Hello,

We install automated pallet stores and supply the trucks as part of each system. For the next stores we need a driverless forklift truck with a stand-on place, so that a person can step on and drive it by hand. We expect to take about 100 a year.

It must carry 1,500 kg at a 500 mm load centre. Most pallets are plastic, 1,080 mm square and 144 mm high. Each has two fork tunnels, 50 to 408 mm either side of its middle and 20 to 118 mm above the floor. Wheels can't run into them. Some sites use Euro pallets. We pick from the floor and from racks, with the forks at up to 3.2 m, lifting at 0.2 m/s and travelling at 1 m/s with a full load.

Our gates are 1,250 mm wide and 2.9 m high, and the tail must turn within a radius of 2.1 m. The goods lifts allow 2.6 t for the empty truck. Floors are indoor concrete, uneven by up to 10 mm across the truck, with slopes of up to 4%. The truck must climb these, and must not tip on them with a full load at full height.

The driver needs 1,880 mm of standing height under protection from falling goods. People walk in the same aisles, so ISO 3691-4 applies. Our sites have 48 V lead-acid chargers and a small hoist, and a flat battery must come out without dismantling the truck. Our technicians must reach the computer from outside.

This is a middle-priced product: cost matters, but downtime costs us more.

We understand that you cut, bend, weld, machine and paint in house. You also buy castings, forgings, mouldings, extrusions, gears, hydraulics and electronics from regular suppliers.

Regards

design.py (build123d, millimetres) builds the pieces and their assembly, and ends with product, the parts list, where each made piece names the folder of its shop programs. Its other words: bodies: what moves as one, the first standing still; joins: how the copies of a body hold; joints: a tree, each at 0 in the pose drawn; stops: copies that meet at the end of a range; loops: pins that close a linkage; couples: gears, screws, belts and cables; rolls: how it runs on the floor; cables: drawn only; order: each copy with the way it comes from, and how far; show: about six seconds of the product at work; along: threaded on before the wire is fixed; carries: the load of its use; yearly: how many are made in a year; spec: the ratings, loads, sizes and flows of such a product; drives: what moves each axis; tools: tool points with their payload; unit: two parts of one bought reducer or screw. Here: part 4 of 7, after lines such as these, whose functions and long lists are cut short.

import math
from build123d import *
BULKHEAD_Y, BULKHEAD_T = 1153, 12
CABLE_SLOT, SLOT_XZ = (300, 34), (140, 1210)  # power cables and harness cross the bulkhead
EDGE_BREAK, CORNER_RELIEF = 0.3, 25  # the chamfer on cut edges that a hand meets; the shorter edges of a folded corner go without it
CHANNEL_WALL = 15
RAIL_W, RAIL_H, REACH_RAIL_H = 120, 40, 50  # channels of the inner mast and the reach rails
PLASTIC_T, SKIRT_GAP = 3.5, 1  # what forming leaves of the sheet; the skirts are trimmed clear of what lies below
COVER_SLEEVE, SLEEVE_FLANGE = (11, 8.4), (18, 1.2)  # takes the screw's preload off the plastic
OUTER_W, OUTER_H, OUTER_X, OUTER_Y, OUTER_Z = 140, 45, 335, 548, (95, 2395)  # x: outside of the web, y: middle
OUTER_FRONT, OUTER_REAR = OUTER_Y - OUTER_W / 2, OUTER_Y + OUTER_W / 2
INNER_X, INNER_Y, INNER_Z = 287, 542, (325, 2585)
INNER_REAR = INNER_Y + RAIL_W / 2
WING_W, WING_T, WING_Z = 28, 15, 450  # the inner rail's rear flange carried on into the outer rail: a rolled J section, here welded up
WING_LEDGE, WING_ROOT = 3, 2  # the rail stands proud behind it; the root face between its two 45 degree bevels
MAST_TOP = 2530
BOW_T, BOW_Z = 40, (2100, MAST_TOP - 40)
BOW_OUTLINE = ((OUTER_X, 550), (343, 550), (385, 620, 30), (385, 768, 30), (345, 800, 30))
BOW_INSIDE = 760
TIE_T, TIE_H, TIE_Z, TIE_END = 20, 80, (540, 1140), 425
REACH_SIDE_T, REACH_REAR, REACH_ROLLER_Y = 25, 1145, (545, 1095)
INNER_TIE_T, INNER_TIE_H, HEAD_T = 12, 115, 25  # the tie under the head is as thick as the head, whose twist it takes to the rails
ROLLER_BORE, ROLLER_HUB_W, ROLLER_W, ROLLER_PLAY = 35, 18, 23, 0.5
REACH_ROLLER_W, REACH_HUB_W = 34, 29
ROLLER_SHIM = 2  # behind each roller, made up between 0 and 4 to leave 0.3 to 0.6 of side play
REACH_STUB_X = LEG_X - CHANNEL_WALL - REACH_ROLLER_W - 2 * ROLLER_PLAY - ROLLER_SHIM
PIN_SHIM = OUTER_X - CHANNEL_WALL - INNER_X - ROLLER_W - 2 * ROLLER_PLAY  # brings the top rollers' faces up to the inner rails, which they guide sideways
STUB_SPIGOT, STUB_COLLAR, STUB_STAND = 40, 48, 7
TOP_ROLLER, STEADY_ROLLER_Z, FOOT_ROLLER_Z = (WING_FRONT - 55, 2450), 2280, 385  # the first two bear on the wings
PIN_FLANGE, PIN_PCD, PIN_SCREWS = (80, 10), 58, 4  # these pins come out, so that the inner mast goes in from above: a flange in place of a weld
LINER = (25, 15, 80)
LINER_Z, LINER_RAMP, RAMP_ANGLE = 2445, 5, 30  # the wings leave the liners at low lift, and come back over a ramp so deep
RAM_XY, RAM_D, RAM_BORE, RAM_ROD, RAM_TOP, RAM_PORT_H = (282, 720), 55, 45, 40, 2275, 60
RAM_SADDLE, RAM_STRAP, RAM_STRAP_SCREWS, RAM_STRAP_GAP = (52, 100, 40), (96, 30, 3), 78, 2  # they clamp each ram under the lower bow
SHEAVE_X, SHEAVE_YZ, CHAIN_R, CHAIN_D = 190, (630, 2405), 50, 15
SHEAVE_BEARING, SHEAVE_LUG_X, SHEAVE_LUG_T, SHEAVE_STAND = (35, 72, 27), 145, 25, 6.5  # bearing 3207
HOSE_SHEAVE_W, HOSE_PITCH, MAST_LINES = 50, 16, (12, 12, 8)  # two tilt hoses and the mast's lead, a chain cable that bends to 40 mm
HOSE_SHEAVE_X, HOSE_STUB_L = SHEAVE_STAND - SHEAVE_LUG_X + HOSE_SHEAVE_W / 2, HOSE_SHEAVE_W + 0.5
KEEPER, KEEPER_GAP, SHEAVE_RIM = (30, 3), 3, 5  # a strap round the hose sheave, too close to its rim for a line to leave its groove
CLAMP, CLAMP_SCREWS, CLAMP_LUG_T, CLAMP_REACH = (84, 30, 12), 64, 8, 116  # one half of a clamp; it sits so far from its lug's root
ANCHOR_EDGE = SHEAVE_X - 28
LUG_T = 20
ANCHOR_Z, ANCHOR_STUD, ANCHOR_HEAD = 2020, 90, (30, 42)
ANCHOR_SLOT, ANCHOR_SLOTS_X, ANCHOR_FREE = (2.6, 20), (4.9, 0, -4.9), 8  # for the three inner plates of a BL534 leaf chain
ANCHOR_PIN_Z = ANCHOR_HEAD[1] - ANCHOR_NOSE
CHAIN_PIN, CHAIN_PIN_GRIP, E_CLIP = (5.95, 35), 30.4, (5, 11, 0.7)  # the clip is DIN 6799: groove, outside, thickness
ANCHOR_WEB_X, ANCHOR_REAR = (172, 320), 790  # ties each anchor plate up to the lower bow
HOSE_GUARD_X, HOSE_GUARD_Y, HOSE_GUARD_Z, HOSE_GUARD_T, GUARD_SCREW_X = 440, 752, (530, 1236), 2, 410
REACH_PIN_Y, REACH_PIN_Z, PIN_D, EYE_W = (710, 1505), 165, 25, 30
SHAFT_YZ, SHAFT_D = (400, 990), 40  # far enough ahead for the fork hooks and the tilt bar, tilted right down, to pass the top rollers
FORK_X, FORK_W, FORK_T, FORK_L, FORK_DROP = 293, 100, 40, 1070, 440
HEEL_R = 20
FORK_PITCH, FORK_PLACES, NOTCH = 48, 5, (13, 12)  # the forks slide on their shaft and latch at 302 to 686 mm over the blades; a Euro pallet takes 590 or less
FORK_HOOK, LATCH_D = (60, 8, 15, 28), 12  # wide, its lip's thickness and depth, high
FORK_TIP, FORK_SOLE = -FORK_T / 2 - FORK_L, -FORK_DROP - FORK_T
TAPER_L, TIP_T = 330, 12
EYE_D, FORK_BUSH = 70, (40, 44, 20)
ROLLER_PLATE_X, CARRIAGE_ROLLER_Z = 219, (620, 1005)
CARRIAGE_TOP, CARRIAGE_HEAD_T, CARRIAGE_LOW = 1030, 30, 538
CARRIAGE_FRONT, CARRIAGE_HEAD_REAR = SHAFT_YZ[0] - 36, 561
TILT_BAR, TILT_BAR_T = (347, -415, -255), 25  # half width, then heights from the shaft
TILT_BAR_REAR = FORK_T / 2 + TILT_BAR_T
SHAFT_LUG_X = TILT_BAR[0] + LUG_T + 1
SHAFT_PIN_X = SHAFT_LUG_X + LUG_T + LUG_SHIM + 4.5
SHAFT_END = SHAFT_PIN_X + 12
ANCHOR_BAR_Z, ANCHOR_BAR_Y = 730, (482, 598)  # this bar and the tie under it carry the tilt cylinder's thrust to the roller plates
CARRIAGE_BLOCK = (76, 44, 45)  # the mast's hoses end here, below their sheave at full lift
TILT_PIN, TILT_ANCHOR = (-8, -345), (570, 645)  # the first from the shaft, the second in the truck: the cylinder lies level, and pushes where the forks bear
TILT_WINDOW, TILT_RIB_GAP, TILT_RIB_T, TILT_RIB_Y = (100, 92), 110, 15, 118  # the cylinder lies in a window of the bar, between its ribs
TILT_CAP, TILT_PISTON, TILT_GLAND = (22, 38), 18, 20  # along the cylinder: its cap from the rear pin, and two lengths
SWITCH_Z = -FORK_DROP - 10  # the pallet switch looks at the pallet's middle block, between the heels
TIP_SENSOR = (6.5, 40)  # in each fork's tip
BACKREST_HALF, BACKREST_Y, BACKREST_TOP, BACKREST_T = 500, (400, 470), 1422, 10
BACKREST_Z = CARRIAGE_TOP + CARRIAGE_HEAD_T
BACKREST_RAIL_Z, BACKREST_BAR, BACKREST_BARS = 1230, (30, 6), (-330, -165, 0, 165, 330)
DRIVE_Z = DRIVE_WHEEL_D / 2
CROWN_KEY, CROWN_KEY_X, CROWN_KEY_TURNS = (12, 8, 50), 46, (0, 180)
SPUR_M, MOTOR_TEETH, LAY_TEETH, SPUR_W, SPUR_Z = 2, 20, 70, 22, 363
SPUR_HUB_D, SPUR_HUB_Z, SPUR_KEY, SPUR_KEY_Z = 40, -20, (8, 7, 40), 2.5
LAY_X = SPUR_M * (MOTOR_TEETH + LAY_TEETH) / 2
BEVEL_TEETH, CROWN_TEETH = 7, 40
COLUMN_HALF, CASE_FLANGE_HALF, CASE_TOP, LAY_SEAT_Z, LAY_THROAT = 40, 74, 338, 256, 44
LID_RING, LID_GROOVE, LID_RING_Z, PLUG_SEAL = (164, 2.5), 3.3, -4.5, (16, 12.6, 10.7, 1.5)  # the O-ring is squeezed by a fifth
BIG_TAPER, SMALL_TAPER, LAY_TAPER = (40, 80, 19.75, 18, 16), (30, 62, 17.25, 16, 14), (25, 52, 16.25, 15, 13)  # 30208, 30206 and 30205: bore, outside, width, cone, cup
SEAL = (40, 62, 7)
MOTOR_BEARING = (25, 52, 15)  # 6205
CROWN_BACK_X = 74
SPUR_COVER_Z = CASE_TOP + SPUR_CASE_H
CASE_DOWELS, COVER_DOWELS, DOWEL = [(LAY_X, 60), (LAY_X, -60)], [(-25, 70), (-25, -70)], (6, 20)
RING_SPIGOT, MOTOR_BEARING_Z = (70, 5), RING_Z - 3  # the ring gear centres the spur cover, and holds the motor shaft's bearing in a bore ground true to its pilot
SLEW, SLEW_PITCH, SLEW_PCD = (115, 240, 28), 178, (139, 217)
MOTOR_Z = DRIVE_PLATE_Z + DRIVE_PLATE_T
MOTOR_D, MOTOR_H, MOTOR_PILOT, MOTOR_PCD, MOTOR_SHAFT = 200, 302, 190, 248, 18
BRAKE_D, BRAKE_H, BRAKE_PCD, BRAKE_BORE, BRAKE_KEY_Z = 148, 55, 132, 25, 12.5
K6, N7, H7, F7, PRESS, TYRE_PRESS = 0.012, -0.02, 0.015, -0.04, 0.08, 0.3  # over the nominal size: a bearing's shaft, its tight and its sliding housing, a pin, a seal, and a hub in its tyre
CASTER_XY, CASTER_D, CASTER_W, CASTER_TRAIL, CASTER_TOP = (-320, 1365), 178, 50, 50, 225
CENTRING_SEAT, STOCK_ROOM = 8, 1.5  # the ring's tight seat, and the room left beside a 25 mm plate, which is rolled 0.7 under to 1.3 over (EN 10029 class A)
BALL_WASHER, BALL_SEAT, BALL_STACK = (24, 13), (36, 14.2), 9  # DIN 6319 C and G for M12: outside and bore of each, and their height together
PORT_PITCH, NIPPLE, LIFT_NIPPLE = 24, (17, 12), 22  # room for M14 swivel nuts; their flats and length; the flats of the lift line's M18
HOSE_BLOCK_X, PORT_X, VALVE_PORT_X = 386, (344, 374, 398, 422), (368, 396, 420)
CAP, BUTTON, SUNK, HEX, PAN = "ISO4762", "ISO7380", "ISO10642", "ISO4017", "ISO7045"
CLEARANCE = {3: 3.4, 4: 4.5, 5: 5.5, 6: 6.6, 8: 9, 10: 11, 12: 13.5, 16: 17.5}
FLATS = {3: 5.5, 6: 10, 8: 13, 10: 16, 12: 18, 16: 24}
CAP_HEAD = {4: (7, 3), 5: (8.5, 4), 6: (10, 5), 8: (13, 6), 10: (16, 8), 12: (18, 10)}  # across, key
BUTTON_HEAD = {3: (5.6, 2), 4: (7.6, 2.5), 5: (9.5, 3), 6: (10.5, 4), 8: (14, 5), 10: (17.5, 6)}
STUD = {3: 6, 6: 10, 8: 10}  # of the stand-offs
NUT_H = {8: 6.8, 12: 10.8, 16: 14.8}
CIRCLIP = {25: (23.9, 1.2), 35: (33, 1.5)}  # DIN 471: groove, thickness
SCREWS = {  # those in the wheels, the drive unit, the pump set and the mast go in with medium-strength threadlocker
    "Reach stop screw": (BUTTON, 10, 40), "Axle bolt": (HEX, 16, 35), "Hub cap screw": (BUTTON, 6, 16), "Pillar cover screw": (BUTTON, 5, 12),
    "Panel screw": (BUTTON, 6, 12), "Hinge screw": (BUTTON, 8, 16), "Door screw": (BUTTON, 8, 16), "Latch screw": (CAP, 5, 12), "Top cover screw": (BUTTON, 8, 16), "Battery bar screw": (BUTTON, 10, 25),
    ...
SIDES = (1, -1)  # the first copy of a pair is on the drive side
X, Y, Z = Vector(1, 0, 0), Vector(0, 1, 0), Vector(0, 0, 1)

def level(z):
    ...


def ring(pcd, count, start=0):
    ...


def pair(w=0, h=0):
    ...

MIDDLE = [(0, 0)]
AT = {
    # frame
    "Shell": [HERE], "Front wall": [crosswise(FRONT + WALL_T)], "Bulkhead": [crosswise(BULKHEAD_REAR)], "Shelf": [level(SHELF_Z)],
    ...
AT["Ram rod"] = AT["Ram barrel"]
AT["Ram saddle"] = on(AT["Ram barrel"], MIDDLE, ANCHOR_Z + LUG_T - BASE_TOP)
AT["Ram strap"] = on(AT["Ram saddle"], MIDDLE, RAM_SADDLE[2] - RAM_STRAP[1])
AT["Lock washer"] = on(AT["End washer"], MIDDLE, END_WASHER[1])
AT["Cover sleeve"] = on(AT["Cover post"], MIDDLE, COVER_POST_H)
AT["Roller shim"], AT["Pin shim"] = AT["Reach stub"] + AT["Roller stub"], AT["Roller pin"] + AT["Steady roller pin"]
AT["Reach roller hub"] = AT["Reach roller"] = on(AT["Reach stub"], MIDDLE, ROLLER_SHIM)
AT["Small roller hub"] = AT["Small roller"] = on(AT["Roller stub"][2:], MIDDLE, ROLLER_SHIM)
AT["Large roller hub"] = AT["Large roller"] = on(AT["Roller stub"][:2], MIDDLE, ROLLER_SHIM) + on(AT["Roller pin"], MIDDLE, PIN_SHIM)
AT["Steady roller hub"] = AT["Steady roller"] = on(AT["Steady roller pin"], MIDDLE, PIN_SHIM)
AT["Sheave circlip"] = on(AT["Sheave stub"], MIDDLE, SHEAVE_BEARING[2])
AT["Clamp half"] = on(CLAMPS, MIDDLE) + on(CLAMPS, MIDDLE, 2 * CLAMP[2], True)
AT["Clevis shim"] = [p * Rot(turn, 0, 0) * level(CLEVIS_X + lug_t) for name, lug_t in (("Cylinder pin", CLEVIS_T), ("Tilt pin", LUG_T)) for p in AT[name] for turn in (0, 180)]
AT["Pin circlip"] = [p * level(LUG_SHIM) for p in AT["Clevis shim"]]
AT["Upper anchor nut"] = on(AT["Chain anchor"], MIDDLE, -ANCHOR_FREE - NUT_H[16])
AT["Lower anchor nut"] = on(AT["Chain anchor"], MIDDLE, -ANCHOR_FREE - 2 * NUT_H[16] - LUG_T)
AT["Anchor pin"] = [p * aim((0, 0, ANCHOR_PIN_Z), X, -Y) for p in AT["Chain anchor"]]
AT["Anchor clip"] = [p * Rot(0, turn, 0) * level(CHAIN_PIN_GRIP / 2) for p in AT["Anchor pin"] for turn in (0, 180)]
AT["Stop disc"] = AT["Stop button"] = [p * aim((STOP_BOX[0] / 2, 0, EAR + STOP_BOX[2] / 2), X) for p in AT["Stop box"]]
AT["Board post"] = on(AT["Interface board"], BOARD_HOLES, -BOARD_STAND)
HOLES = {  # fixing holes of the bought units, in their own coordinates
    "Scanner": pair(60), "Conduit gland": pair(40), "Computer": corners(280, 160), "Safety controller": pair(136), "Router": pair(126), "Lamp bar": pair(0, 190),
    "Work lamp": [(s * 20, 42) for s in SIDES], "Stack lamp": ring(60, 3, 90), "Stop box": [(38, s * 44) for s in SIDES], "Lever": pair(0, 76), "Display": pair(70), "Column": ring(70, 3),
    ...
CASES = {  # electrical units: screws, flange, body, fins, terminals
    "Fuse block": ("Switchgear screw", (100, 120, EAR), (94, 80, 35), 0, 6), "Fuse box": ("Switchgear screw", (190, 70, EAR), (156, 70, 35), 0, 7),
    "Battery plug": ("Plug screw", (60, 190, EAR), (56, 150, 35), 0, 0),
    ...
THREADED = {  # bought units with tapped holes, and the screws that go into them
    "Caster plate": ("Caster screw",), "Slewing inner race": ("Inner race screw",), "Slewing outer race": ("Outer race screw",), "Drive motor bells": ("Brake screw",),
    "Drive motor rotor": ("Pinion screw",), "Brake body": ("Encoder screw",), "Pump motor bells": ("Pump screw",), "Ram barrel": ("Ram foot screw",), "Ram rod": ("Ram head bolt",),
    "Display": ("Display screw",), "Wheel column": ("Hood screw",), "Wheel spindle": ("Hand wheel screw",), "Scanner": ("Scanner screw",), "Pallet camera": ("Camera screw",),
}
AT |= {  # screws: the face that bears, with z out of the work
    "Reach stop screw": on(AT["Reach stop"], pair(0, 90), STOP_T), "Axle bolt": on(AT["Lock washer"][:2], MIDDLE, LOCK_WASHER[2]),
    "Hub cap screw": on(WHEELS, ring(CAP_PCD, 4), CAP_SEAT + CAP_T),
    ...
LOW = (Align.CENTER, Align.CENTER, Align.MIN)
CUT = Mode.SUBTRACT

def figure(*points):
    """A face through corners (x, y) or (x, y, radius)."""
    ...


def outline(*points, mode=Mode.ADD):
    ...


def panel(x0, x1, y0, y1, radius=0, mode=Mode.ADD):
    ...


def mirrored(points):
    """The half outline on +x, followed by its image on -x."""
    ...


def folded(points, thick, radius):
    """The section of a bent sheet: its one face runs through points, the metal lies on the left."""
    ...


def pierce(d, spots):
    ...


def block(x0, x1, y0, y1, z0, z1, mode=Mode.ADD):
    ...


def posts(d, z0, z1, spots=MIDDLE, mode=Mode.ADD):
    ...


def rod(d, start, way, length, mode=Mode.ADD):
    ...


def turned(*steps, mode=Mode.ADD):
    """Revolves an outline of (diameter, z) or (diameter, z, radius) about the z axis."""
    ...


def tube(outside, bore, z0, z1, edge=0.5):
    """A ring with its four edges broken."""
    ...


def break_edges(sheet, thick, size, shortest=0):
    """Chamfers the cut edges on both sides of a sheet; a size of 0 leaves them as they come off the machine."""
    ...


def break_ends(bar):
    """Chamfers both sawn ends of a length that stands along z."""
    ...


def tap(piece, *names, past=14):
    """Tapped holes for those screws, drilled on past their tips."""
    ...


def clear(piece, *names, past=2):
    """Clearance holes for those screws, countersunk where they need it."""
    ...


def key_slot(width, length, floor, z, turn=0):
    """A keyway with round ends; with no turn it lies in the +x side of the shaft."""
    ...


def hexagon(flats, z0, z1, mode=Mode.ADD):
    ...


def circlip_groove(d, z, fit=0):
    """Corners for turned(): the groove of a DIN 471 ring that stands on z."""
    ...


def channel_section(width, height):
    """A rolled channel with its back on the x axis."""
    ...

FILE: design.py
def stub(spigot, stand, seat_length, clip=False):
    """A welded stub with its shoulder at z = 0. A chain sheave has a circlip; a roller is pressed up to its shims, and the rail's web keeps it there."""
    d, end = ROLLER_BORE + K6, seat_length + 4.5 * clip
    with BuildPart() as pin:
        turned((0, -stand - spigot), (STUB_SPIGOT - 2, -stand - spigot), (STUB_SPIGOT, 1 - stand - spigot), (STUB_SPIGOT, -stand), (STUB_COLLAR, -stand), (STUB_COLLAR, 0), (d, 0),
               *(circlip_groove(ROLLER_BORE, seat_length, K6) if clip else ()), (d, end - 0.8), (d - 1.6, end), (0, end))
    return pin.part


def make_reach_stub():
    return stub(REACH_SIDE_T - 4, REACH_STUB_X - OUTER_X - REACH_SIDE_T, ROLLER_SHIM + REACH_HUB_W + 1)


def make_roller_stub():
    return stub(CHANNEL_WALL - 3, STUB_STAND, ROLLER_SHIM + ROLLER_HUB_W + 1)


def make_sheave_stub():
    return stub(LUG_T / 2 - 1, SHEAVE_STAND, SHEAVE_BEARING[2], clip=True)


def make_hose_stub():
    with BuildPart() as pin:
        add(stub(LUG_T / 2 - 1, SHEAVE_STAND, HOSE_STUB_L))
        tap("Hose stub", "Keeper screw", past=4)
    return pin.part


def make_outer_rail():
    with BuildPart() as rail:
        extrude(channel_section(OUTER_W, OUTER_H), amount=OUTER_Z[1] - OUTER_Z[0])
        break_ends(rail)
        rod(STUB_SPIGOT + 0.25, (0, 0, STEADY_ROLLER_Z - OUTER_Z[0]), Y, CHANNEL_WALL, CUT)
        tap("Outer rail", "Roller pin screw", past=4)
    return rail.part


def make_roller_cheek(edge=EDGE_BREAK):
    with BuildPart() as cheek:
        with BuildSketch():
            outline((OUTER_FRONT, OUTER_Z[1]), (OUTER_REAR + 4, OUTER_Z[1]), (OUTER_REAR + 4, MAST_TOP), (OUTER_FRONT, MAST_TOP, 10))
        extrude(amount=CHANNEL_WALL)
        break_edges(cheek, CHANNEL_WALL, edge)
        posts(STUB_SPIGOT + 2 * H7, 0, CHANNEL_WALL, [TOP_ROLLER], CUT)  # the pin's fitted seat
        tap("Roller cheek", "Roller pin screw")
        clear("Roller cheek", "Liner screw")
    return cheek.part


def flanged_pin(name, fit):
    d, (flange, thick), end = ROLLER_BORE + fit, PIN_FLANGE, PIN_SHIM + ROLLER_HUB_W + 2
    with BuildPart() as pin:
        turned((0, -CHANNEL_WALL - thick), (flange - 3, -CHANNEL_WALL - thick), (flange, 1.5 - CHANNEL_WALL - thick), (flange, -CHANNEL_WALL), (STUB_SPIGOT, -CHANNEL_WALL),
               (STUB_SPIGOT, -1.5), (STUB_SPIGOT - 2, -0.5), (d, -0.5), (d, end - 1), (d - 2, end), (0, end))
        clear(name, "Roller pin screw")
    return pin.part


def make_roller_pin():
    """Its spigot takes the roller's 12.4 kN into the cheek. The flange, on four preloaded screws, takes the moment of 260 N m, and would lift at 900.
    The roller is pressed on from inside, with the inner mast lowered and the anvil on the flange."""
    return flanged_pin("Roller pin", 0.02)


def make_steady_roller_pin():
    """It slides into its roller, whose hub sees a standing load. The inner rail lies before that roller at every height, and keeps it on its shims."""
    return flanged_pin("Steady roller pin", F7)


def make_liner():
    """A ramp at each end, so that it fits either side of the mast."""
    width, thick, length = LINER
    run = LINER_RAMP / math.tan(math.radians(RAMP_ANGLE))
    half = [(thick / 2, length / 2), (LINER_RAMP - thick / 2, length / 2), (-thick / 2, length / 2 - run)]
    with BuildPart() as liner:
        with BuildSketch():
            outline(*half, *[(x, -y) for x, y in reversed(half)])
        extrude(amount=width)
        tap("Liner", "Liner screw")
    return liner.part


def make_mast_tie():
    with BuildPart() as tie:
        with BuildSketch():
            outline((-OUTER_X, 0), (TIE_END, 0, 8), (TIE_END, TIE_H, 8), (-OUTER_X, TIE_H))
        extrude(amount=TIE_T)
        posts(6, 0, TIE_T, [(GUARD_SCREW_X, TIE_H / 2), *[(HOSE_BLOCK_X - x, TIE_H / 2 + y) for x, y in HOLES["Hose block"]]], CUT)
    return tie.part


def make_mast_bow(edge=EDGE_BREAK):
    with BuildPart() as bow:
        with BuildSketch():
            outline(*mirrored([(OUTER_X, BOW_INSIDE, 20), *BOW_OUTLINE]))
        extrude(amount=BOW_T)
        break_edges(bow, BOW_T, edge)
    return bow.part


def make_anchor_plate(edge=EDGE_BREAK):
    with BuildPart() as plate:
        with BuildSketch():
            outline((OUTER_X - OUTER_H, OUTER_REAR), (OUTER_X - 5, OUTER_REAR), (OUTER_X - 5, ANCHOR_REAR + 6, 10), (ANCHOR_EDGE, ANCHOR_REAR + 6, 10), (ANCHOR_EDGE, 650, 20), (OUTER_X - OUTER_H - 30, 630))
            pierce(RAM_D + 2, [RAM_XY])
            pierce(CLEARANCE[16], [(SHEAVE_X, SHEAVE_YZ[0] + CHAIN_R)])
        extrude(amount=LUG_T)
        break_edges(plate, LUG_T, edge)
    return plate.part


def make_anchor_web():
    with BuildPart() as web:
        Box(ANCHOR_WEB_X[1] - ANCHOR_WEB_X[0], LUG_T, BOW_Z[0] - ANCHOR_Z - LUG_T)
    return web.part


def make_ram_saddle():
    """The strap draws the ram into its vee."""
    (deep, long, thick), face, mouth, apex = RAM_SADDLE, -RAM_STRAP_GAP, RAM_D / 2 + 1.5, -RAM_D / math.sqrt(2)
    half = [(apex + mouth, mouth), (face, mouth), (face, long / 2), (face - deep, long / 2)]
    with BuildPart() as saddle:
        with BuildSketch():
            outline((apex, 0, 8), *half, *[(x, -y) for x, y in reversed(half)])
        extrude(amount=thick)
        tap("Ram saddle", "Ram strap screw", past=6)
    return saddle.part


def clamp_lug(reach):
    """A flat bar that carries a hose clamp so far from its welded end."""
    with BuildPart() as bar:
        block(-reach, CLAMP[0] / 2, -CLAMP[1] / 2, CLAMP[1] / 2, -CLAMP_LUG_T, 0)
        posts(SCREWS["Clamp screw"][1], -CLAMP_LUG_T, 0, pair(CLAMP_SCREWS), CUT)
    return bar.part


def make_hose_lug():
    return clamp_lug(CLAMP_REACH)

def make_anchor_lug():
    """Its clamp is the fixed end of the lines that are reeved over the hose sheave, plumb under their grooves. They are pulled taut before it is tightened."""
    return clamp_lug(ANCHOR_EDGE + HOSE_SHEAVE_X)


def make_hose_guard(edge=EDGE_BREAK):
    (z0, z1), y = HOSE_GUARD_Z, OUTER_REAR - HOSE_GUARD_T
    with BuildPart() as guard:
        with BuildSketch(Plane.XY.offset(z0)):
            folded([(OUTER_X + 2, y), (HOSE_GUARD_X, y), (HOSE_GUARD_X, HOSE_GUARD_Y)], HOSE_GUARD_T, HOSE_GUARD_T)
        extrude(amount=z1 - z0)
        corner = guard.edges().filter_by(Axis.X).group_by(Axis.Y)[-1].sort_by(Axis.Z)
        fillet(corner[0], 60)
        break_edges(guard, HOSE_GUARD_T, edge)
        clear("Hose guard", "Hose guard screw")
    return guard.part


# ================================================================ inner mast
def inner_rail(side):
    with BuildPart() as rail:
        extrude(channel_section(RAIL_W, RAIL_H), amount=INNER_Z[1] - INNER_Z[0])
        break_ends(rail)
        rod(STUB_SPIGOT + 0.25, (side * (OUTER_Y - INNER_Y), 0, FOOT_ROLLER_Z - INNER_Z[0]), Y, CHANNEL_WALL, CUT)
    return rail.part


def make_left_inner_rail():
    return inner_rail(1)


def make_right_inner_rail():
    return inner_rail(-1)


def make_rail_wing():
    """A double-bevel butt weld, right through and for the whole length, fills both grooves. In front, where the rollers run, it is dressed flush; behind, a fillet caps it."""
    with BuildPart() as wing:
        Box(INNER_Z[1] - WING_Z, WING_W, WING_T, align=(Align.MIN, Align.MIN, Align.CENTER))
        chamfer(wing.edges().filter_by(Axis.X).group_by(Axis.Y)[0], (WING_T - WING_ROOT) / 2)
    return wing.part


def inner_tie(thick, edge):
    with BuildPart() as tie:
        with BuildSketch():
            panel(8 - INNER_X, INNER_X - 8, 0, INNER_TIE_H, 6)
        extrude(amount=thick)
        break_edges(tie, thick, edge)
    return tie.part


def make_inner_tie(edge=EDGE_BREAK):
    return inner_tie(INNER_TIE_T, edge)


def make_head_tie(edge=EDGE_BREAK):
    return inner_tie(HEAD_T, edge)


def make_mast_head(edge=EDGE_BREAK):
    y = INNER_REAR + HEAD_T
    with BuildPart() as head:
        with BuildSketch():
            outline(*mirrored([(INNER_X - 12, y), (RAM_XY[0] + 34, 670, 20), (RAM_XY[0] + 34, RAM_XY[1] + 32, 30), (210, RAM_XY[1] + 32, 40), (110, 715, 40)]))
        extrude(amount=HEAD_T)
        break_edges(head, HEAD_T, edge)
        clear("Mast head", "Ram head bolt")
    return head.part


def make_sheave_lug(edge=EDGE_BREAK):
    (y, z), tie = SHEAVE_YZ, INNER_REAR + HEAD_T
    with BuildPart() as plate:
        with BuildSketch():
            outline((tie, MAST_TOP), (tie, z + 58), (y - 38, z + 35, 20), (y - 38, z - 38, 30), (y + 70, z - 38, 70), (y + 70, MAST_TOP))
            pierce(STUB_SPIGOT + 0.25, [SHEAVE_YZ])
        extrude(amount=SHEAVE_LUG_T)
        break_edges(plate, SHEAVE_LUG_T, edge)
    return plate.part


def make_chain_sheave():
    bore, w = SHEAVE_BEARING[1] + N7, SHEAVE_BEARING[2]
    floor, rim = 2 * CHAIN_R - CHAIN_D, 2 * CHAIN_R + 8
    with BuildPart() as sheave:
        turned((bore - 6, -2.5), (rim, -2.5), (rim, 2.5), (floor, 2.5), (floor, w - 2.5), (rim, w - 2.5), (rim, w + 2.5), (bore + 1, w + 2.5), (bore, w + 2), (bore, 0), (bore - 6, 0))
    return sheave.part


HOSE_GROOVES = [HOSE_SHEAVE_W / 2 + k * HOSE_PITCH for k in (-1, 0, 1)]


def make_hose_sheave():
    bore, floor, rim = ROLLER_BORE + 0.25, 2 * CHAIN_R - 13, 2 * (CHAIN_R + SHEAVE_RIM)
    grooves = [p for z in HOSE_GROOVES for p in ((rim, z - 6.5), (floor, z - 6.5), (floor, z + 6.5), (rim, z + 6.5))]
    with BuildPart() as sheave:
        turned((bore + 1, 0.25), (rim, 0.25), *grooves, (rim, HOSE_SHEAVE_W + 0.25), (bore + 1, HOSE_SHEAVE_W + 0.25), (bore, HOSE_SHEAVE_W - 0.25), (bore, 0.75))
    return sheave.part


def make_hose_keeper(edge=EDGE_BREAK):
    """Screwed to the end of the stub, it also keeps the sheave on."""
    wide, thick = KEEPER
    x, z = CHAIN_R + SHEAVE_RIM + KEEPER_GAP + thick, HOSE_STUB_L + thick
    with BuildPart() as keeper:
        with BuildSketch(Plane.XZ):
            folded([(x, 0), (x, z), (-x, z), (-x, 0)], thick, thick)
        extrude(amount=wide / 2, both=True)
        break_edges(keeper, KEEPER[1], edge)
        clear("Hose keeper", "Keeper screw")
    return keeper.part


def make_chain_anchor():
    d, h = ANCHOR_HEAD
    with BuildPart() as anchor:
        turned((0, -ANCHOR_STUD), (13, -ANCHOR_STUD), (16, 1.5 - ANCHOR_STUD), (16, 0), (d, 0), (d, h - 1), (d - 2, h), (0, h))
        for x in ANCHOR_SLOTS_X:
            block(x - ANCHOR_SLOT[0] / 2, x + ANCHOR_SLOT[0] / 2, -d, d, h - ANCHOR_SLOT[1], h, CUT)
        rod(DOWEL[0], (-d, 0, ANCHOR_PIN_Z), X, 2 * d, CUT)
    return anchor.part


# ================================================================ fork carriage
def make_roller_plate(edge=EDGE_BREAK):
    (front, rear), clear_y = ANCHOR_BAR_Y, SHAFT_YZ[0] + EYE_D / 2 + 5  # the forks' eyes slide past it
    with BuildPart() as plate:
        with BuildSketch():
            outline((clear_y, CARRIAGE_TOP), (clear_y, 950, 30), (front, 850, 60), (front, CARRIAGE_LOW), (rear, CARRIAGE_LOW), (rear, CARRIAGE_TOP))
            pierce(STUB_SPIGOT + 0.25, [(INNER_Y, z) for z in CARRIAGE_ROLLER_Z])
        extrude(amount=LUG_T)
        break_edges(plate, LUG_T, edge)
    return plate.part


def make_carriage_head(edge=EDGE_BREAK):
    x, plate = SHAFT_LUG_X + LUG_T, ROLLER_PLATE_X + LUG_T
    with BuildPart() as head:
        with BuildSketch():
            outline(*mirrored([(x, CARRIAGE_FRONT), (x, BACKREST_Y[1], 8), (plate, BACKREST_Y[1], 6), (plate, CARRIAGE_HEAD_REAR, 8)]))
        extrude(amount=CARRIAGE_HEAD_T)
        break_edges(head, CARRIAGE_HEAD_T, edge)
        tap("Carriage head", "Backrest bolt")
    return head.part


def make_carriage_tie(edge=EDGE_BREAK):
    with BuildPart() as tie:
        with BuildSketch():
            panel(-ROLLER_PLATE_X, ROLLER_PLATE_X, *ANCHOR_BAR_Y)
        extrude(amount=LUG_T)
        break_edges(tie, LUG_T, edge)
    return tie.part


def make_anchor_bar(edge=EDGE_BREAK):
    with BuildPart() as bar:
        with BuildSketch():
            panel(-ROLLER_PLATE_X, ROLLER_PLATE_X, *ANCHOR_BAR_Y)
            pierce(CLEARANCE[16], [(s * SHEAVE_X, SHEAVE_YZ[0] - CHAIN_R) for s in SIDES])
            with Locations(tuple(AT["Carriage block"][0].position)[:2]):  # the tilt hoses
                SlotOverall(CARRIAGE_BLOCK[0] - 2, PORT_PITCH + 3, mode=CUT)
        extrude(amount=LUG_T)
        break_edges(bar, LUG_T, edge)
        tap("Anchor bar", "Carriage block screw")
    return bar.part


def make_shaft_lug(edge=EDGE_BREAK):
    y, z = SHAFT_YZ
    with BuildPart() as plate:
        with BuildSketch():
            outline((CARRIAGE_FRONT, CARRIAGE_TOP), (CARRIAGE_FRONT, z - 38, 34), (y + 40, z - 38, 34), (y + 58, CARRIAGE_TOP))
        extrude(amount=LUG_T)
        posts(SHAFT_D + 0.25, 0, LUG_T, [SHAFT_YZ], CUT)
        break_edges(plate, LUG_T, edge)
    return plate.part


def make_barrel_lug():
    with BuildPart() as plate:
        with BuildSketch():
            panel(TILT_ANCHOR[0] - TILT_CAP[0] + 2, ANCHOR_BAR_Y[1], CARRIAGE_LOW + LUG_T, ANCHOR_BAR_Z)
            pierce(PIN_D, [TILT_ANCHOR])
        extrude(amount=LUG_T)
    return plate.part


def make_fork_shaft():
    with BuildPart() as shaft:  # bright bar, longer than the lathe takes between centres: cross pins hold it
        posts(SHAFT_D, -SHAFT_END, SHAFT_END)
        break_ends(shaft)
        for s in SIDES:
            rod(8, (-SHAFT_D, 0, s * SHAFT_PIN_X), X, 2 * SHAFT_D, CUT)
    return shaft.part


def make_backrest_hoop(edge=EDGE_BREAK):
    with BuildPart() as hoop:
        with BuildSketch():
            folded([(BACKREST_HALF, BACKREST_Z), (BACKREST_HALF, BACKREST_TOP), (-BACKREST_HALF, BACKREST_TOP), (-BACKREST_HALF, BACKREST_Z)], BACKREST_T, 2 * BACKREST_T)
        extrude(amount=BACKREST_Y[1] - BACKREST_Y[0])
        break_edges(hoop, BACKREST_T, edge)
        clear("Backrest hoop", "Camera screw")
    return hoop.part


def make_backrest_base(edge=EDGE_BREAK):
    with BuildPart() as base:
        with BuildSketch():
            panel(BACKREST_T - BACKREST_HALF, BACKREST_HALF - BACKREST_T, *BACKREST_Y)
        extrude(amount=BACKREST_T)
        break_edges(base, BACKREST_T, edge)
        clear("Backrest base", "Backrest bolt")
    return base.part


def make_backrest_rail():
    with BuildPart() as rail:
        Box(2 * (BACKREST_HALF - BACKREST_T), BACKREST_BAR[1], BACKREST_BAR[0])
    return rail.part


def make_backrest_bar():
    with BuildPart() as bar:
        Box(BACKREST_BAR[1], BACKREST_BAR[0], BACKREST_TOP - BACKREST_Z - 2 * BACKREST_T, align=LOW)
    return bar.part


# ================================================================ forks and tilt frame, about the fork shaft
def make_fork():
    """Forged in one piece. Its eye slides on the shaft, its hook on the tilt bar."""
    (wide, lip, deep, high), top, throat = FORK_HOOK, TILT_BAR[2] + 0.3, TILT_BAR_REAR + STOCK_ROOM
    with BuildPart() as fork:
        with BuildSketch(Plane.YZ):
            folded([(FORK_TIP, FORK_SOLE), (FORK_T / 2, FORK_SOLE), (FORK_T / 2, 0)], FORK_T, HEEL_R)
            outline((FORK_TIP, FORK_SOLE), (FORK_TIP + TAPER_L, FORK_SOLE), (FORK_TIP, -FORK_DROP - TIP_T), mode=CUT)
            Circle(EYE_D / 2)
            pierce(SHAFT_D + 0.1, MIDDLE)
        extrude(amount=FORK_W / 2, both=True)
        fillet(fork.edges().filter_by(Axis.Z).group_by(Axis.Y)[0], 20)
        block(-wide / 2, wide / 2, FORK_T / 2, throat + lip, top, top + high)
        block(-wide / 2, wide / 2, throat, throat + lip, top - deep, top)
        posts(LATCH_D + 0.1, top, top + high, [(0, FORK_T / 2 + TILT_BAR_T / 2)], CUT)
        rod(TIP_SENSOR[0], (0, FORK_TIP, -FORK_DROP - TIP_T / 2), Y, TIP_SENSOR[1], CUT)  # the sensor's lead runs inside the fork, and leaves its shank at the back
    return fork.part


def make_fork_latch():
    top = FORK_HOOK[3] + 0.3
    with BuildPart() as latch:  # its spring holds it in a notch of the tilt bar
        turned((0, 1 - NOTCH[1]), (LATCH_D - 3, 1 - NOTCH[1]), (LATCH_D, 2.5 - NOTCH[1]), (LATCH_D, top), (16, top), (16, top + 14), (22, top + 18), (22, top + 26, 3), (0, top + 26))
    return latch.part


def make_tilt_bar(edge=EDGE_BREAK):
    (half, low, top), (wide, high) = TILT_BAR, TILT_WINDOW
    with BuildPart() as bar:
        with BuildSketch():
            panel(-half, half, low, top)
            panel(-36, 36, SWITCH_Z - 20, low + 20, 8)  # carries the pallet switch
            panel(-wide / 2, wide / 2, TILT_PIN[1] - high / 2, TILT_PIN[1] + high / 2, 14, CUT)
            for x in (s * (FORK_X - k * FORK_PITCH) for s in SIDES for k in range(FORK_PLACES)):
                panel(x - NOTCH[0] / 2, x + NOTCH[0] / 2, top - NOTCH[1], top + 5, 3, CUT)
        extrude(amount=TILT_BAR_T)
        break_edges(bar, TILT_BAR_T, edge)
        tap("Tilt bar", "Load sensor screw", "Tilt sensor screw", past=4)
    return bar.part


def make_tilt_arm(edge=EDGE_BREAK):
    with BuildPart() as arm:
        with BuildSketch():
            Circle(EYE_D / 2)
            outline((-FORK_T / 2, 0), (-FORK_T / 2, TILT_PIN[1] - 20, 20), (TILT_BAR_REAR, TILT_PIN[1] - 20), (TILT_BAR_REAR, -120, 200), (28, 0))
        extrude(amount=LUG_T)
        break_edges(arm, LUG_T, edge)
        Hole(FORK_BUSH[1] / 2)
    return arm.part


def make_tilt_rib():
    half = ROLLER_PLATE_X - 7
    with BuildPart() as rib:
        with BuildSketch():
            outline(*mirrored([(half, TILT_BAR_REAR), (half, TILT_BAR_REAR + 20, 8), (60, TILT_RIB_Y, 100)]))
        extrude(amount=TILT_RIB_T)
    return rib.part


def make_tilt_lug(edge=EDGE_BREAK):
    (y, z), bar, span, end = TILT_PIN, FORK_T / 2, TILT_WINDOW[1] / 2, TILT_RIB_GAP / 2 + TILT_RIB_T - 2
    half = [(y - 28, 30, 25), (bar - 16, end, 6), (bar, end), (bar, span), (bar - 6, span - 6)]
    with BuildPart() as plate:  # it bridges the window, from rib to rib
        with BuildSketch():
            outline(*[(a, z + b, *r) for a, b, *r in half], *[(a, z - b, *r) for a, b, *r in reversed(half)])
            pierce(PIN_D, [TILT_PIN])
        extrude(amount=LUG_T)
        break_edges(plate, LUG_T, edge)
    return plate.part


# ================================================================ standard parts
def make_screw(name):
    kind, d, length = SCREWS[name]
    shank = [(0, -length), (d - 1.2, -length), (d, 0.6 - length)]
    with BuildPart() as screw:
        if kind == CAP:
            across, key = CAP_HEAD[d]
            turned(*shank, (d, 0), (across, 0), (across, 0.9 * d), (across - 0.2 * d, d), (0, d))
            hexagon(key, 0.45 * d, d, CUT)
        elif kind == SUNK:
            turned(*shank, (d, -0.62 * d), (2.24 * d, 0), (0, 0))
            hexagon(BUTTON_HEAD[d][1], -0.44 * d, 0, CUT)
        elif kind == HEX:
            turned(*shank, (d, 0), (0, 0))
            hexagon(FLATS[d], 0, 0.625 * d)
        else:
            (across, key), high = BUTTON_HEAD[d], (0.55 if kind == BUTTON else 0.8) * d
            turned(*shank, (d, 0), (across, 0), (across, 0.15 * high), (0.8 * across, 0.6 * high), (0.5 * across, high), (0, high))
            hexagon(key, 0.4 * high, high, CUT)
    return screw.part


def make_nut(d):
    with BuildPart() as nut:
        hexagon(FLATS[d], 0, NUT_H[d])
        Hole(d / 2)
    return nut.part


def make_lock_nut(d):
    with BuildPart() as nut:
        hexagon(FLATS[d], 0, NUT_H[d])
        turned((0, NUT_H[d]), (0.94 * FLATS[d], NUT_H[d]), (0.8 * FLATS[d], NUT_H[d] + 0.3 * d), (0, NUT_H[d] + 0.3 * d))
        Hole(d / 2)
    return nut.part


def make_standoff(d, height, stud=True):
    """Without a stud it is tapped right through."""
    with BuildPart() as standoff:
        hexagon(FLATS[d], 0, height)
        if stud:
            posts(d, -STUD[d], 0)
        posts(d, height - 2 * d - 1 if stud else 0, height, mode=CUT)
    return standoff.part


def make_pin(d, length):
    with BuildPart() as pin:
        turned((0, 0), (d - 1.2, 0), (d, 0.6), (d, length - 0.6), (d - 1.2, length), (0, length))
    return pin.part


def make_circlip(d):
    groove, thick = CIRCLIP[d]
    with BuildPart() as clip:
        with BuildSketch():
            with Locations((0, 0.6)):
                Circle(groove / 2 + 0.1 * d)
            panel(-6, 6, -groove / 2 - 0.16 * d, 0, 2)
            Circle(groove / 2, mode=CUT)
            panel(-1, 1, -d, 0, mode=CUT)
            pierce(2, [(s * 3.5, -groove / 2 - 0.08 * d) for s in SIDES])
        extrude(amount=thick)
    return clip.part


def make_anchor_pin():
    (d, length), (groove, _, thick), z = CHAIN_PIN, E_CLIP, CHAIN_PIN_GRIP / 2
    half = [(d, z), (groove, z), (groove, z + thick + 0.05), (d, z + thick + 0.05), (d, length / 2 - 0.5), (d - 1, length / 2), (0, length / 2)]
    with BuildPart() as pin:
        turned(*[(size, -z) for size, z in reversed(half)], *half)
    return pin.part


def make_anchor_clip():
    groove, outside, thick = E_CLIP
    with BuildPart() as clip:
        with BuildSketch():
            Circle(outside / 2)
            Circle(groove / 2, mode=CUT)
            panel(-0.42 * groove, 0.42 * groove, 0, outside, mode=CUT)
        extrude(amount=thick)
    return clip.part


def ball_face(d):
    """Where the washer's face is d across; its ball is drawn as the seat's 120 degree cone."""
    return d, 1.4 + (BALL_WASHER[0] - d) / 2 * math.tan(math.radians(30))


def make_rebound_washer():
    outside, bore = BALL_WASHER
    with BuildPart() as washer:
        turned((bore, 0), (outside, 0), ball_face(outside), ball_face(bore))
    return washer.part


def make_rebound_seat():
    (outside, bore), mouth = BALL_SEAT, ball_face(18.5)
    with BuildPart() as seat_ring:  # it rocks on the washer, and lies flat under the tilted arm: 10 kN gives 13 MPa
        turned(mouth, (outside, mouth[1]), (outside, BALL_STACK), (bore, BALL_STACK), ball_face(bore))
    return seat_ring.part


def make_cover_sleeve():
    (outside, bore), (flange, thick) = COVER_SLEEVE, SLEEVE_FLANGE
    with BuildPart() as sleeve:
        turned((bore, 0), (outside, 0), (outside, PLASTIC_T), (flange, PLASTIC_T), (flange, PLASTIC_T + thick), (bore, PLASTIC_T + thick))
    return sleeve.part


def make_key(width, height, length):
    with BuildPart() as key:
        with BuildSketch():
            SlotOverall(length, width)
        extrude(amount=height)
        chamfer(key.edges().group_by(Axis.Z)[0] + key.edges().group_by(Axis.Z)[-1], 0.5 if width > 8 else 0.3)
    return key.part


def make_bush(bore, outside, length):
    with BuildPart() as bush:
        tube(outside + 0.04, bore + 0.06, 0, length, 0.3)
    return bush.part


def make_inner_ring(bore, outside, width):
    with BuildPart() as inner:
        tube(bore + 0.32 * (outside - bore), bore, 0, width, 0.3)
    return inner.part


def make_outer_ring(bore, outside, width):
    shield, land = bore + 0.32 * (outside - bore) + 0.1, outside - 0.32 * (outside - bore)
    with BuildPart() as outer:
        turned((shield, 0.3), (land, 0.3), (land, 0), (outside - 1, 0), (outside, 0.5), (outside, width - 0.5), (outside - 1, width), (land, width), (land, width - 0.3), (shield, width - 0.3))
    return outer.part


RACEWAY = 13.856  # the cups' angle in series 302
TAPER_ROLLERS = {40: (1.5, 9.4, 17, 11.992, -131.026, 144.387), 30: (1, 7.5, 16, 11.927, -100.123, 111.295), 25: (1, 6.3, 16, 11.921, -82.886, 93.196)}  # corner radius, roller diameter, rollers, their lean, the apex and its distance


def make_taper_cup(bore, outside, width, cone, cup):
    (corner, *_, apex, _), slope = TAPER_ROLLERS[bore], math.tan(math.radians(RACEWAY))
    with BuildPart() as outer:
        turned((0.08 - 2 * apex * slope, 0), (outside, 0, corner), (outside, cup), (0.08 + 2 * (cup - apex) * slope, cup))
    return outer.part


def make_taper_cone(bore, outside, width, cone, cup):
    """The inner ring with its rollers and their cage."""
    corner, roller, count, lean, apex, far = TAPER_ROLLERS[bore]
    half, long, low, high = math.radians(RACEWAY - lean), 0.68 * cone, width - 0.87 * cone, width - 0.19 * cone
    d0, d1 = (2 * (z - apex) * math.tan(math.radians(lean) - half) + 0.1 for z in (low, high))
    cage, flare = (bore + outside) / 4 + 0.2 * roller, 0.41 * cone * math.tan(math.radians(lean))
    with BuildPart() as inner:
        with Locations((0, 0, (low + high) / 2)):
            Cone(cage - flare, cage + flare, 0.82 * cone)
            Cone(cage - flare - 0.12 * roller, cage + flare - 0.12 * roller, 0.82 * cone, mode=CUT)
        with Locations(*[Rot(0, 0, 360 * k / count) * level(apex) * Rot(0, lean, 0) * level(far) for k in range(count)]):
            Cone((far - long / 2) * math.tan(half), (far + long / 2) * math.tan(half), long)
        turned((bore, width - cone), (d0 + 0.24 * roller, width - cone), (d0 + 0.24 * roller, low), (d0, low), (d1, high), (d1 + 0.7 * roller, high), (d1 + 0.7 * roller, width), (bore, width, corner))
    return inner.part


def make_shaft_seal():
    bore, outside, w = SEAL[0], SEAL[1] + PRESS, SEAL[2]
    with BuildPart() as seal:
        turned((bore + 3, 0), (outside, 0), (outside, w), (outside - 4, w), (outside - 4, 2), (bore + 6, 2), (bore + 6, w - 1), (bore + 2, w - 1), (bore, w - 2.5), (bore + 3, 2))
    return seal.part


def make_grommet(hole, bore, wall=4):
    lip = hole + (4 if hole > 20 else 2)
    with BuildPart() as grommet:
        turned((bore, -2), (hole - 1, -2), (lip, 0), (hole, 0), (hole, wall), (hole + 5, wall), (hole + 3, wall + 2), (bore, wall + 2))
    return grommet.part


def make_slot_grommet():
    with BuildPart() as grommet:
        for more, z0, z1 in ((3, -1.5, 0), (0, 0, BULKHEAD_T), (8, BULKHEAD_T, BULKHEAD_T + 2)):
            with BuildSketch(Plane.XY.offset(z0)):
                SlotOverall(*(size + more for size in CABLE_SLOT))
                SlotOverall(*(size - 8 for size in CABLE_SLOT), mode=CUT)
            extrude(amount=z1 - z0)
    return grommet.part


def make_lid_ring():
    bore, cord = LID_RING
    with BuildPart() as o_ring:
        Torus((bore + cord) / 2, cord / 2)
    return o_ring.part


def make_plug_seal_lip():
    _, web, bore, t = PLUG_SEAL
    half = [(bore, 0.3 * t), (bore + 0.5, -0.22), (bore + 1, -0.22), (web, 0)]
    with BuildPart() as lip:
        turned(*half, *[(d, t - z) for d, z in reversed(half)])
    return lip.part


def make_roller_hub(w=ROLLER_HUB_W):
    with BuildPart() as hub:
        turned((ROLLER_BORE + 1, 0), (55, 0), (55, 5), (61, 9), (55, 13), (55, w), (ROLLER_BORE + 1, w), (ROLLER_BORE, w - 0.5), (ROLLER_BORE, 0.5))
    return hub.part


def make_roller(d, w=ROLLER_W):
    low, high = ROLLER_PLAY, ROLLER_PLAY + w
    with BuildPart() as roller:
        turned((55.1, low), (d - 2, low), (d, low + 1), (d, high - 1.5), (d - 3, high), (55.1, high), (55.1, 13), (61.1, 9), (55.1, 5))
    return roller.part


def make_tyre(d, size, width):
    bore = size + TYRE_PRESS - PRESS  # the steel band is drawn as its hub stretches it, and in one with the tread
    with BuildPart() as tyre:
        turned((bore, 0), (bore + 12, 0), (d, 3, 6), (d, width - 3, 6), (bore + 12, width), (bore, width))
    return tyre.part


# ================================================================ bought units
def bored(name, *screws):
    """Cuts the fixing holes of a bought unit: its own threads, and clearance for screws that pass."""
    for screw in screws:
        (tap if screw in THREADED.get(name, ()) else clear)(name, screw, past=3)


def pad(w, h, z0, z1, radius=4, at=(0, 0)):
    extrude(Pos(*at, z0) * figure(*[(a * w / 2, b * h / 2, radius) for a, b in ((-1, -1), (1, -1), (1, 1), (-1, 1))]), amount=z1 - z0)


def make_electrical_unit(name):
    """A case on its fixing flange, with cooling fins and a row of terminals or sockets."""
    screw, flange, body, fins, terminals = CASES[name]
    top = flange[2] + body[2]
    with BuildPart() as unit:
        pad(*flange[:2], 0, flange[2])
        pad(*body[:2], flange[2], top)
        for k in range(fins):
            x = (k - (fins - 1) / 2) * (body[0] - 16) / fins
            block(x - 3, x + 3, -body[1] / 2, body[1] / 2 - 30, top - 12, top, CUT)
        for k in range(terminals):
            posts(12, top, top + 10, [((k - (terminals - 1) / 2) * (body[0] - 4) / terminals, body[1] / 2 - 14)])
        bored(name, screw)
    return unit.part


def make_caster_plate():
    with BuildPart() as plate:
        pad(100, 135, CASTER_TOP - 12, CASTER_TOP, 10)
        posts(100, CASTER_TOP - 25, CASTER_TOP - 12)
        turned((0, CASTER_TOP - 25), (50.1, CASTER_TOP - 25), (50.1, CASTER_TOP - 18), (60.1, CASTER_TOP - 18), (60.1, CASTER_TOP - 10), (0, CASTER_TOP - 10), mode=CUT)
        bored("Caster plate", "Caster screw")
    return plate.part


def make_caster_fork():
    top, axle = CASTER_TOP - 25.05, (CASTER_TRAIL, CASTER_D / 2)
    with BuildPart() as fork:
        turned((0, top - 12), (104, top - 12), (104, top), (50, top), (50, top + 7.1), (60, top + 7.1), (60, top + 15), (0, top + 15))
        with BuildSketch(Plane.YZ):
            outline((-45, top - 12), (axle[0] - 30, axle[1] - 30, 25), (axle[0] + 32, axle[1] - 30, 25), (48, top - 12))
        extrude(amount=15.5, both=True)
        for way in (X, -X):
            rod(25, (0, *axle), way, 58.5)
            rod(36, way * 58.5 + Vector(0, *axle), way, 6)
    return fork.part


def make_caster_wheel():
    w = CASTER_W
    with BuildPart() as wheel:
        turned((25.1, 0), (50, 0), (60, 10), (130, 10), (140, 0), (CASTER_D, 0, 6), (CASTER_D, w, 6), (140, w), (130, w - 10), (60, w - 10), (50, w - 8), (25.1, w - 8))
    return wheel.part


CONE = BEVEL_TEETH / CROWN_TEETH  # the teeth of the bevel set are drawn as their pitch cones
CROWN_FACE = (55, 76)  # inner and outer radius of the teeth


def make_crown_wheel():
    bore, (r0, r1) = BIG_TAPER[0], CROWN_FACE
    with BuildPart() as crown:
        turned((bore, BIG_TAPER[2]), (56, BIG_TAPER[2]), (60, 64), (2 * r1, 64), (2 * r1, LAY_X - CONE * r1 - 0.1), (2 * r0, LAY_X - CONE * r0 - 0.1), (2 * r0, CROWN_BACK_X), (bore, CROWN_BACK_X))
        block(-bore / 2 - 3.3, bore / 2 + 3.3, -CROWN_KEY[0] / 2, CROWN_KEY[0] / 2, 0, CROWN_BACK_X, CUT)
    return crown.part


def make_bevel_pinion():
    d, (r0, r1), collar, top = LAY_TAPER[0] + K6, CROWN_FACE, LAY_SEAT_Z + LAY_TAPER[2] - LAY_TAPER[3], SPUR_COVER_Z + LAY_TAPER[3]
    with BuildPart() as pinion:
        turned((0, DRIVE_Z + r0), (2 * CONE * r0, DRIVE_Z + r0), (2 * CONE * r1, DRIVE_Z + r1), (2 * CONE * r1, DRIVE_Z + r1 + 2), (32, DRIVE_Z + r1 + 2), (32, collar), (d, collar),
               *circlip_groove(LAY_TAPER[0], top, K6), (d, top + 3), (d - 2, top + 4), (0, top + 4))
        key_slot(SPUR_KEY[0], SPUR_KEY[2], LAY_TAPER[0] / 2 - 4, SPUR_Z + SPUR_KEY_Z)
    return pinion.part


def make_slewing_inner_race():
    with BuildPart() as race:
        turned((SLEW[0], 0), (SLEW_PITCH, 0), (SLEW_PITCH, 8), (SLEW_PITCH + 12, 14), (SLEW_PITCH, 20), (SLEW_PITCH, SLEW[2] - 2), (SLEW[0], SLEW[2] - 2))
        bored("Slewing inner race", "Inner race screw")
    return race.part


def make_slewing_outer_race():
    d = SLEW_PITCH + 0.1
    with BuildPart() as race:
        turned((d, 2), (SLEW[1], 2), (SLEW[1], SLEW[2]), (MOTOR_PILOT, SLEW[2]), (MOTOR_PILOT, SLEW[2] + 4), (MOTOR_PILOT - 2, SLEW[2] + 5), (d, SLEW[2] + 5),
               (d, 20), (d + 12, 14), (d, 8))
        bored("Slewing outer race", "Outer race screw")
    return race.part


BELL_H, MOTOR_JOURNAL = 42, 30

def motor_bells(d, height):
    """Both end bells, the tie rods between them and the terminal box."""
    for z0, z1, r0, r1 in ((0, BELL_H, 24, BELL_H), (height - BELL_H, height, height - BELL_H, height - 24)):
        posts(d, z0, z1)
        posts(d - 44, r0, r1, mode=CUT)
    posts(8, BELL_H, height - BELL_H, ring(d - 10, 4, 45))
    block(-35, 35, -d / 2 - 14, 12 - d / 2, height - BELL_H, height - 4)
    posts(MOTOR_JOURNAL + 0.1, -10, height, mode=CUT)


def make_stator(d, height):
    with BuildPart() as stator:
        tube(d - 20, 0.55 * d + 1, BELL_H, height - BELL_H, 1)
    return stator.part


def rotor_core(d, height):
    """Corners for turned(): the shoulders in the bells, and the cage between them."""
    j = MOTOR_JOURNAL
    return [(j, 24.05), (j + 8, 24.05), (j + 8, BELL_H + 8), (0.55 * d, BELL_H + 8), (0.55 * d, height - BELL_H - 8), (j + 8, height - BELL_H - 8), (j + 8, height - 24.05), (j, height - 24.05)]


def make_drive_motor_bells():
    with BuildPart() as bells:
        posts(MOTOR_PILOT, -5, 0)
        for turn in (0, 90):
            extrude(Rot(0, 0, turn) * figure(*[(a * (MOTOR_PCD / 2 + 14), b * 16, 14) for a, b in ((-1, -1), (1, -1), (1, 1), (-1, 1))]), amount=15)
        motor_bells(MOTOR_D, MOTOR_H)
        bored("Drive motor bells", "Drive motor screw", "Brake screw")
    return bells.part


def make_drive_motor_rotor():
    end, seat_d, top = SPUR_Z - MOTOR_Z, MOTOR_BEARING[0] + K6, MOTOR_H + BRAKE_H
    shoulder = MOTOR_BEARING_Z + MOTOR_BEARING[2] - MOTOR_Z
    with BuildPart() as rotor:
        turned((0, end + 0.5), (MOTOR_SHAFT - 1, end + 0.5), (MOTOR_SHAFT, end + 1), (MOTOR_SHAFT, end + SPUR_W), (seat_d - 1, end + SPUR_W), (seat_d, end + SPUR_W + 1), (seat_d, shoulder),
               (MOTOR_JOURNAL, shoulder), *rotor_core(MOTOR_D, MOTOR_H), (MOTOR_JOURNAL, MOTOR_H), (BRAKE_BORE + K6, MOTOR_H), (BRAKE_BORE + K6, top - 20), (10, top - 20), (10, top + 15), (0, top + 15))
        key_slot(6, 20, MOTOR_SHAFT / 2 - 3.5, end + 12)
        key_slot(8, 20, BRAKE_BORE / 2 - 4, MOTOR_H + BRAKE_KEY_Z)
        bored("Drive motor rotor", "Pinion screw")
    return rotor.part


def make_brake_body():
    with BuildPart() as brake:
        turned((114, 0), (BRAKE_D, 0), (BRAKE_D, BRAKE_H), (44, BRAKE_H), (44, 10.3), (114, 10.3))
        bored("Brake body", "Brake screw", "Encoder screw")
    return brake.part
